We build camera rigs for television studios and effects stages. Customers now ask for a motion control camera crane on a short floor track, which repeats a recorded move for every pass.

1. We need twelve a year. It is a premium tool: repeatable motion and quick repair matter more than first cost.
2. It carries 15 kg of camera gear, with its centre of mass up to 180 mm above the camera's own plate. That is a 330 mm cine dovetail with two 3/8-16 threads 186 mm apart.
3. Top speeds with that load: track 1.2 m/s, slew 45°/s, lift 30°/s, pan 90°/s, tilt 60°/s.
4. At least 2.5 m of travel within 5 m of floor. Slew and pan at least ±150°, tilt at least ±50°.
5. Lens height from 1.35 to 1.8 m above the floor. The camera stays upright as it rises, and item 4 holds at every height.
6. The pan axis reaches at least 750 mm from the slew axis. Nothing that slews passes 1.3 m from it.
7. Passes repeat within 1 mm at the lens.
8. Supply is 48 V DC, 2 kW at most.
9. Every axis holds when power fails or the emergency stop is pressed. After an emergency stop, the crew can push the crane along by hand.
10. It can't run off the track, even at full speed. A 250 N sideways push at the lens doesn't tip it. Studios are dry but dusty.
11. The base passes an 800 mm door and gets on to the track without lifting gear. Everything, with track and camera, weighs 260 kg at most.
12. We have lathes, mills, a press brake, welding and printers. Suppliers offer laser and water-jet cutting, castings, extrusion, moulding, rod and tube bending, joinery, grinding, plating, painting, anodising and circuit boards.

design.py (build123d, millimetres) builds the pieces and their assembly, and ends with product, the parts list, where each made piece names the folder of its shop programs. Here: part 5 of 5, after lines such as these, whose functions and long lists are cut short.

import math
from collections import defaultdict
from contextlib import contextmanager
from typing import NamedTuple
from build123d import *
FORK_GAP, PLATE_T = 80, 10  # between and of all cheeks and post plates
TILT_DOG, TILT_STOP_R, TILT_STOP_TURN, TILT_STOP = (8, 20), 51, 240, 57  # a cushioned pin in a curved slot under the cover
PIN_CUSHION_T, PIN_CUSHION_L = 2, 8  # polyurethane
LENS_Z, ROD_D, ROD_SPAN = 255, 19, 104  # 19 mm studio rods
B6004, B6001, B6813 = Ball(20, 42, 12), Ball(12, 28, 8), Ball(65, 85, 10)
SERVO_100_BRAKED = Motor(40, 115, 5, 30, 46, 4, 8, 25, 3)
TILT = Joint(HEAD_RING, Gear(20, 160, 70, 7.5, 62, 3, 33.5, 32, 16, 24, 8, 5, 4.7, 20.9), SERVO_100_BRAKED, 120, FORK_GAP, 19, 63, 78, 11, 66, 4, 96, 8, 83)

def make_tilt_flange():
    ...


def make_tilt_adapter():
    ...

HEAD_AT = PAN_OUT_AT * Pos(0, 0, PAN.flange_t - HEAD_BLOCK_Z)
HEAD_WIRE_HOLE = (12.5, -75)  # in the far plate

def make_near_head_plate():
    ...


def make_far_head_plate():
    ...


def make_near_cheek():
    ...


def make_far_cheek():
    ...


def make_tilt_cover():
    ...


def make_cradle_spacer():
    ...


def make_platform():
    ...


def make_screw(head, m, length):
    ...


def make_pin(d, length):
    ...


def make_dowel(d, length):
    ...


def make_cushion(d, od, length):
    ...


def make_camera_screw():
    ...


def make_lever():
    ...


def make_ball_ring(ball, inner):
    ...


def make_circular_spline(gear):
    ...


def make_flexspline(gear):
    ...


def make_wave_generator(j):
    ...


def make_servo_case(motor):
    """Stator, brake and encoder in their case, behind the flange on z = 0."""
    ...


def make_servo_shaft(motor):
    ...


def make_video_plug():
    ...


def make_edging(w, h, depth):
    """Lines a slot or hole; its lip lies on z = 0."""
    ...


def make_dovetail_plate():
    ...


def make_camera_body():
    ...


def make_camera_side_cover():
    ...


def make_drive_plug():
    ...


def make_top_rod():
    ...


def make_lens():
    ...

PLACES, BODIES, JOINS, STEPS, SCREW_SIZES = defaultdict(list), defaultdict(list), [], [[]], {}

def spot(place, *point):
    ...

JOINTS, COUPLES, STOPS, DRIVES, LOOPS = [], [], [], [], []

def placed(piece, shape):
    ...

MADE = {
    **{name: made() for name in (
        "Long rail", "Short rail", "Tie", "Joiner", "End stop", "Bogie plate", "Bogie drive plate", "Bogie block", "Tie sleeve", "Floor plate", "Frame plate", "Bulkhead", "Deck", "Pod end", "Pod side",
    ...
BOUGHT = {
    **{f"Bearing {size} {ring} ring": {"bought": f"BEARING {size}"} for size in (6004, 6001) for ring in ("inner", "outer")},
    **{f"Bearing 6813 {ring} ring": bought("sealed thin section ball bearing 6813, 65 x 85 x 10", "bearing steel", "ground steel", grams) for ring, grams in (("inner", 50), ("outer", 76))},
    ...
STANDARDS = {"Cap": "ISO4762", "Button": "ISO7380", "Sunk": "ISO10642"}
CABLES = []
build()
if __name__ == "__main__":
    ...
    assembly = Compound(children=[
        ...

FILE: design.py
        PLACES["Tilt flange"][0] * make_tilt_flange(),  # Tilt flange-1
        PLACES["Tilt flexspline"][0] * make_flexspline(TILT.gear),  # Tilt flexspline-1
        PLACES["Tilt circular spline"][0] * make_circular_spline(TILT.gear),  # Tilt circular spline-1
        PLACES["Tilt adapter"][0] * make_tilt_adapter(),  # Tilt adapter-1
        *placed("Servo 100 W braked case", make_servo_case(SERVO_100_BRAKED)),  # Servo 100 W braked case
        *placed("Servo 100 W braked shaft", make_servo_shaft(SERVO_100_BRAKED)),  # Servo 100 W braked shaft
        PLACES["Tilt wave generator"][0] * make_wave_generator(TILT),  # Tilt wave generator-1
        PLACES["Near head plate"][0] * make_near_head_plate(),  # Near head plate-1
        PLACES["Tilt dog"][0] * make_dowel(*TILT_DOG),  # Tilt dog-1
        PLACES["Tilt cushion"][0] * make_cushion(TILT_DOG[0], TILT_DOG[0] + 2 * PIN_CUSHION_T, PIN_CUSHION_L),  # Tilt cushion-1
        PLACES["Far head plate"][0] * make_far_head_plate(),  # Far head plate-1
        PLACES["Head grommet"][0] * make_edging(HEAD_WIRE_HOLE[0], HEAD_WIRE_HOLE[0], PLATE_T),  # Head grommet-1
        *placed("Clamping lever", make_lever()),  # Clamping lever
        PLACES["Near cheek"][0] * make_near_cheek(),  # Near cheek-1
        PLACES["Tilt cover"][0] * make_tilt_cover(),  # Tilt cover-1
        PLACES["Far cheek"][0] * make_far_cheek(),  # Far cheek-1
        PLACES["Bearing 6813 inner ring"][0] * make_ball_ring(B6813, inner=True),  # Bearing 6813 inner ring-1
        PLACES["Bearing 6813 outer ring"][0] * make_ball_ring(B6813, inner=False),  # Bearing 6813 outer ring-1
        *placed("Cradle spacer", make_cradle_spacer()),  # Cradle spacer
        PLACES["Video plug"][0] * make_video_plug(),  # Video plug-1
        PLACES["Platform"][0] * make_platform(),  # Platform-1
        PLACES["Camera body"][0] * make_camera_body(),  # Camera body-1
        PLACES["Dovetail plate"][0] * make_dovetail_plate(),  # Dovetail plate-1
        PLACES["Bridge screw"][0] * make_screw("Sunk", 6, 30),  # Bridge screw-1
        PLACES["Camera side cover"][0] * make_camera_side_cover(),  # Camera side cover-1
        *placed("Side cover screw", make_screw("Sunk", 4, 12)),  # Side cover screw
        PLACES["Record button"][0] * make_pin(15, 6),  # Record button-1
        PLACES["Drive plug"][0] * make_drive_plug(),  # Drive plug-1
        PLACES["Lens"][0] * make_lens(),  # Lens-1
        *placed("Top rod", make_top_rod()),  # Top rod
        *placed("Rod screw", make_pin(3, 5)),  # Rod screw
        *placed("Camera screw", make_camera_screw()),  # Camera screw
        *placed("Button screw M4x12", make_screw("Button", 4, 12)),  # Button screw M4x12
        *placed("Button screw M4x20", make_screw("Button", 4, 20)),  # Button screw M4x20
        *placed("Button screw M5x12", make_screw("Button", 5, 12)),  # Button screw M5x12
        *placed("Button screw M5x16", make_screw("Button", 5, 16)),  # Button screw M5x16
        *placed("Button screw M5x25", make_screw("Button", 5, 25)),  # Button screw M5x25
        *placed("Button screw M6x12", make_screw("Button", 6, 12)),  # Button screw M6x12
        *placed("Button screw M6x16", make_screw("Button", 6, 16)),  # Button screw M6x16
        *placed("Button screw M6x20", make_screw("Button", 6, 20)),  # Button screw M6x20
        *placed("Button screw M6x30", make_screw("Button", 6, 30)),  # Button screw M6x30
        *placed("Button screw M8x16", make_screw("Button", 8, 16)),  # Button screw M8x16
        *placed("Button screw M8x20", make_screw("Button", 8, 20)),  # Button screw M8x20
        *placed("Button screw M8x25", make_screw("Button", 8, 25)),  # Button screw M8x25
        *placed("Cap screw M3x6", make_screw("Cap", 3, 6)),  # Cap screw M3x6
        *placed("Cap screw M3x12", make_screw("Cap", 3, 12)),  # Cap screw M3x12
        *placed("Cap screw M4x12", make_screw("Cap", 4, 12)),  # Cap screw M4x12
        *placed("Cap screw M4x16", make_screw("Cap", 4, 16)),  # Cap screw M4x16
        *placed("Cap screw M4x20", make_screw("Cap", 4, 20)),  # Cap screw M4x20

        *placed("Cap screw M4x30", make_screw("Cap", 4, 30)),  # Cap screw M4x30
        *placed("Cap screw M5x12", make_screw("Cap", 5, 12)),  # Cap screw M5x12
        *placed("Cap screw M5x16", make_screw("Cap", 5, 16)),  # Cap screw M5x16
        *placed("Cap screw M5x20", make_screw("Cap", 5, 20)),  # Cap screw M5x20
        *placed("Cap screw M5x25", make_screw("Cap", 5, 25)),  # Cap screw M5x25
        *placed("Cap screw M6x20", make_screw("Cap", 6, 20)),  # Cap screw M6x20
        *placed("Cap screw M6x25", make_screw("Cap", 6, 25)),  # Cap screw M6x25
        *placed("Cap screw M6x55", make_screw("Cap", 6, 55)),  # Cap screw M6x55
        *placed("Cap screw M6x60", make_screw("Cap", 6, 60)),  # Cap screw M6x60
        *placed("Cap screw M8x20", make_screw("Cap", 8, 20)),  # Cap screw M8x20
        *placed("Cap screw M8x30", make_screw("Cap", 8, 30)),  # Cap screw M8x30
        *placed("Cap screw M8x40", make_screw("Cap", 8, 40)),  # Cap screw M8x40
        *placed("Cap screw M8x45", make_screw("Cap", 8, 45)),  # Cap screw M8x45
        *placed("Cap screw M8x100", make_screw("Cap", 8, 100)),  # Cap screw M8x100
        *placed("Set screw M3x5", make_pin(3, 5)),  # Set screw M3x5
        PLACES["Set screw M4x8"][0] * make_pin(4, 8),  # Set screw M4x8-1
        *placed("Set screw M5x8", make_pin(5, 8)),  # Set screw M5x8
        PLACES["Set screw M5x12"][0] * make_pin(5, 12),  # Set screw M5x12-1
        *placed("Sunk screw M4x12", make_screw("Sunk", 4, 12)),  # Sunk screw M4x12
        *placed("Sunk screw M4x16", make_screw("Sunk", 4, 16)),  # Sunk screw M4x16
        *placed("Sunk screw M4x20", make_screw("Sunk", 4, 20)),  # Sunk screw M4x20
        *placed("Sunk screw M4x25", make_screw("Sunk", 4, 25)),  # Sunk screw M4x25
        *placed("Sunk screw M5x20", make_screw("Sunk", 5, 20)),  # Sunk screw M5x20
        *placed("Sunk screw M6x16", make_screw("Sunk", 6, 16)),  # Sunk screw M6x16
        *placed("Sunk screw M6x20", make_screw("Sunk", 6, 20)),  # Sunk screw M6x20
        *placed("Sunk screw M6x25", make_screw("Sunk", 6, 25)),  # Sunk screw M6x25
        *placed("Sunk screw M6x30", make_screw("Sunk", 6, 30)),  # Sunk screw M6x30
        *placed("Sunk screw M8x70", make_screw("Sunk", 8, 70)),  # Sunk screw M8x70
    ])

    product = {
        "name": "Motion control camera crane on its track",
        "yearly": 12,
        "pieces": {**{name: {"folder": name.lower().replace(" ", "_"), **piece} for name, piece in MADE.items()}, **BOUGHT,
                   **{name: {"bought": f"{STANDARDS[s.head]} M{s.m}x{s.length}", "finish": "stainless steel"} for name, s in SCREW_SIZES.items()}},
        "bodies": dict(BODIES),
        "joins": JOINS,
        "joints": JOINTS,
        "stops": STOPS,
        "loops": LOOPS,
        "couples": COUPLES,
        "drives": DRIVES,
        "tools": [{"on": "Platform-1", "at": spot(HEAD_AT, 0, 0, LENS_Z), "payload_kg": 15}],
        "cables": CABLES,
        "order": STEPS[0],
        "show": [{"move": {"track": -700, "lift": 40, "pan": -28, "tilt": -20}, "seconds": 2},
                 {"move": {"track": 700, "slew": 70, "lift": 20, "pan": -70, "tilt": 10}, "seconds": 2.5},
                 {"move": {"track": 300, "slew": -40, "lift": -18, "pan": 50, "tilt": 30}, "seconds": 2.5},
                 {"move": {"track": 0, "slew": 0, "lift": 0, "pan": 0, "tilt": 0}, "seconds": 1.5}],
        "spec": {"grams": 211000, "volts": 48, "watts": 2000},
    }
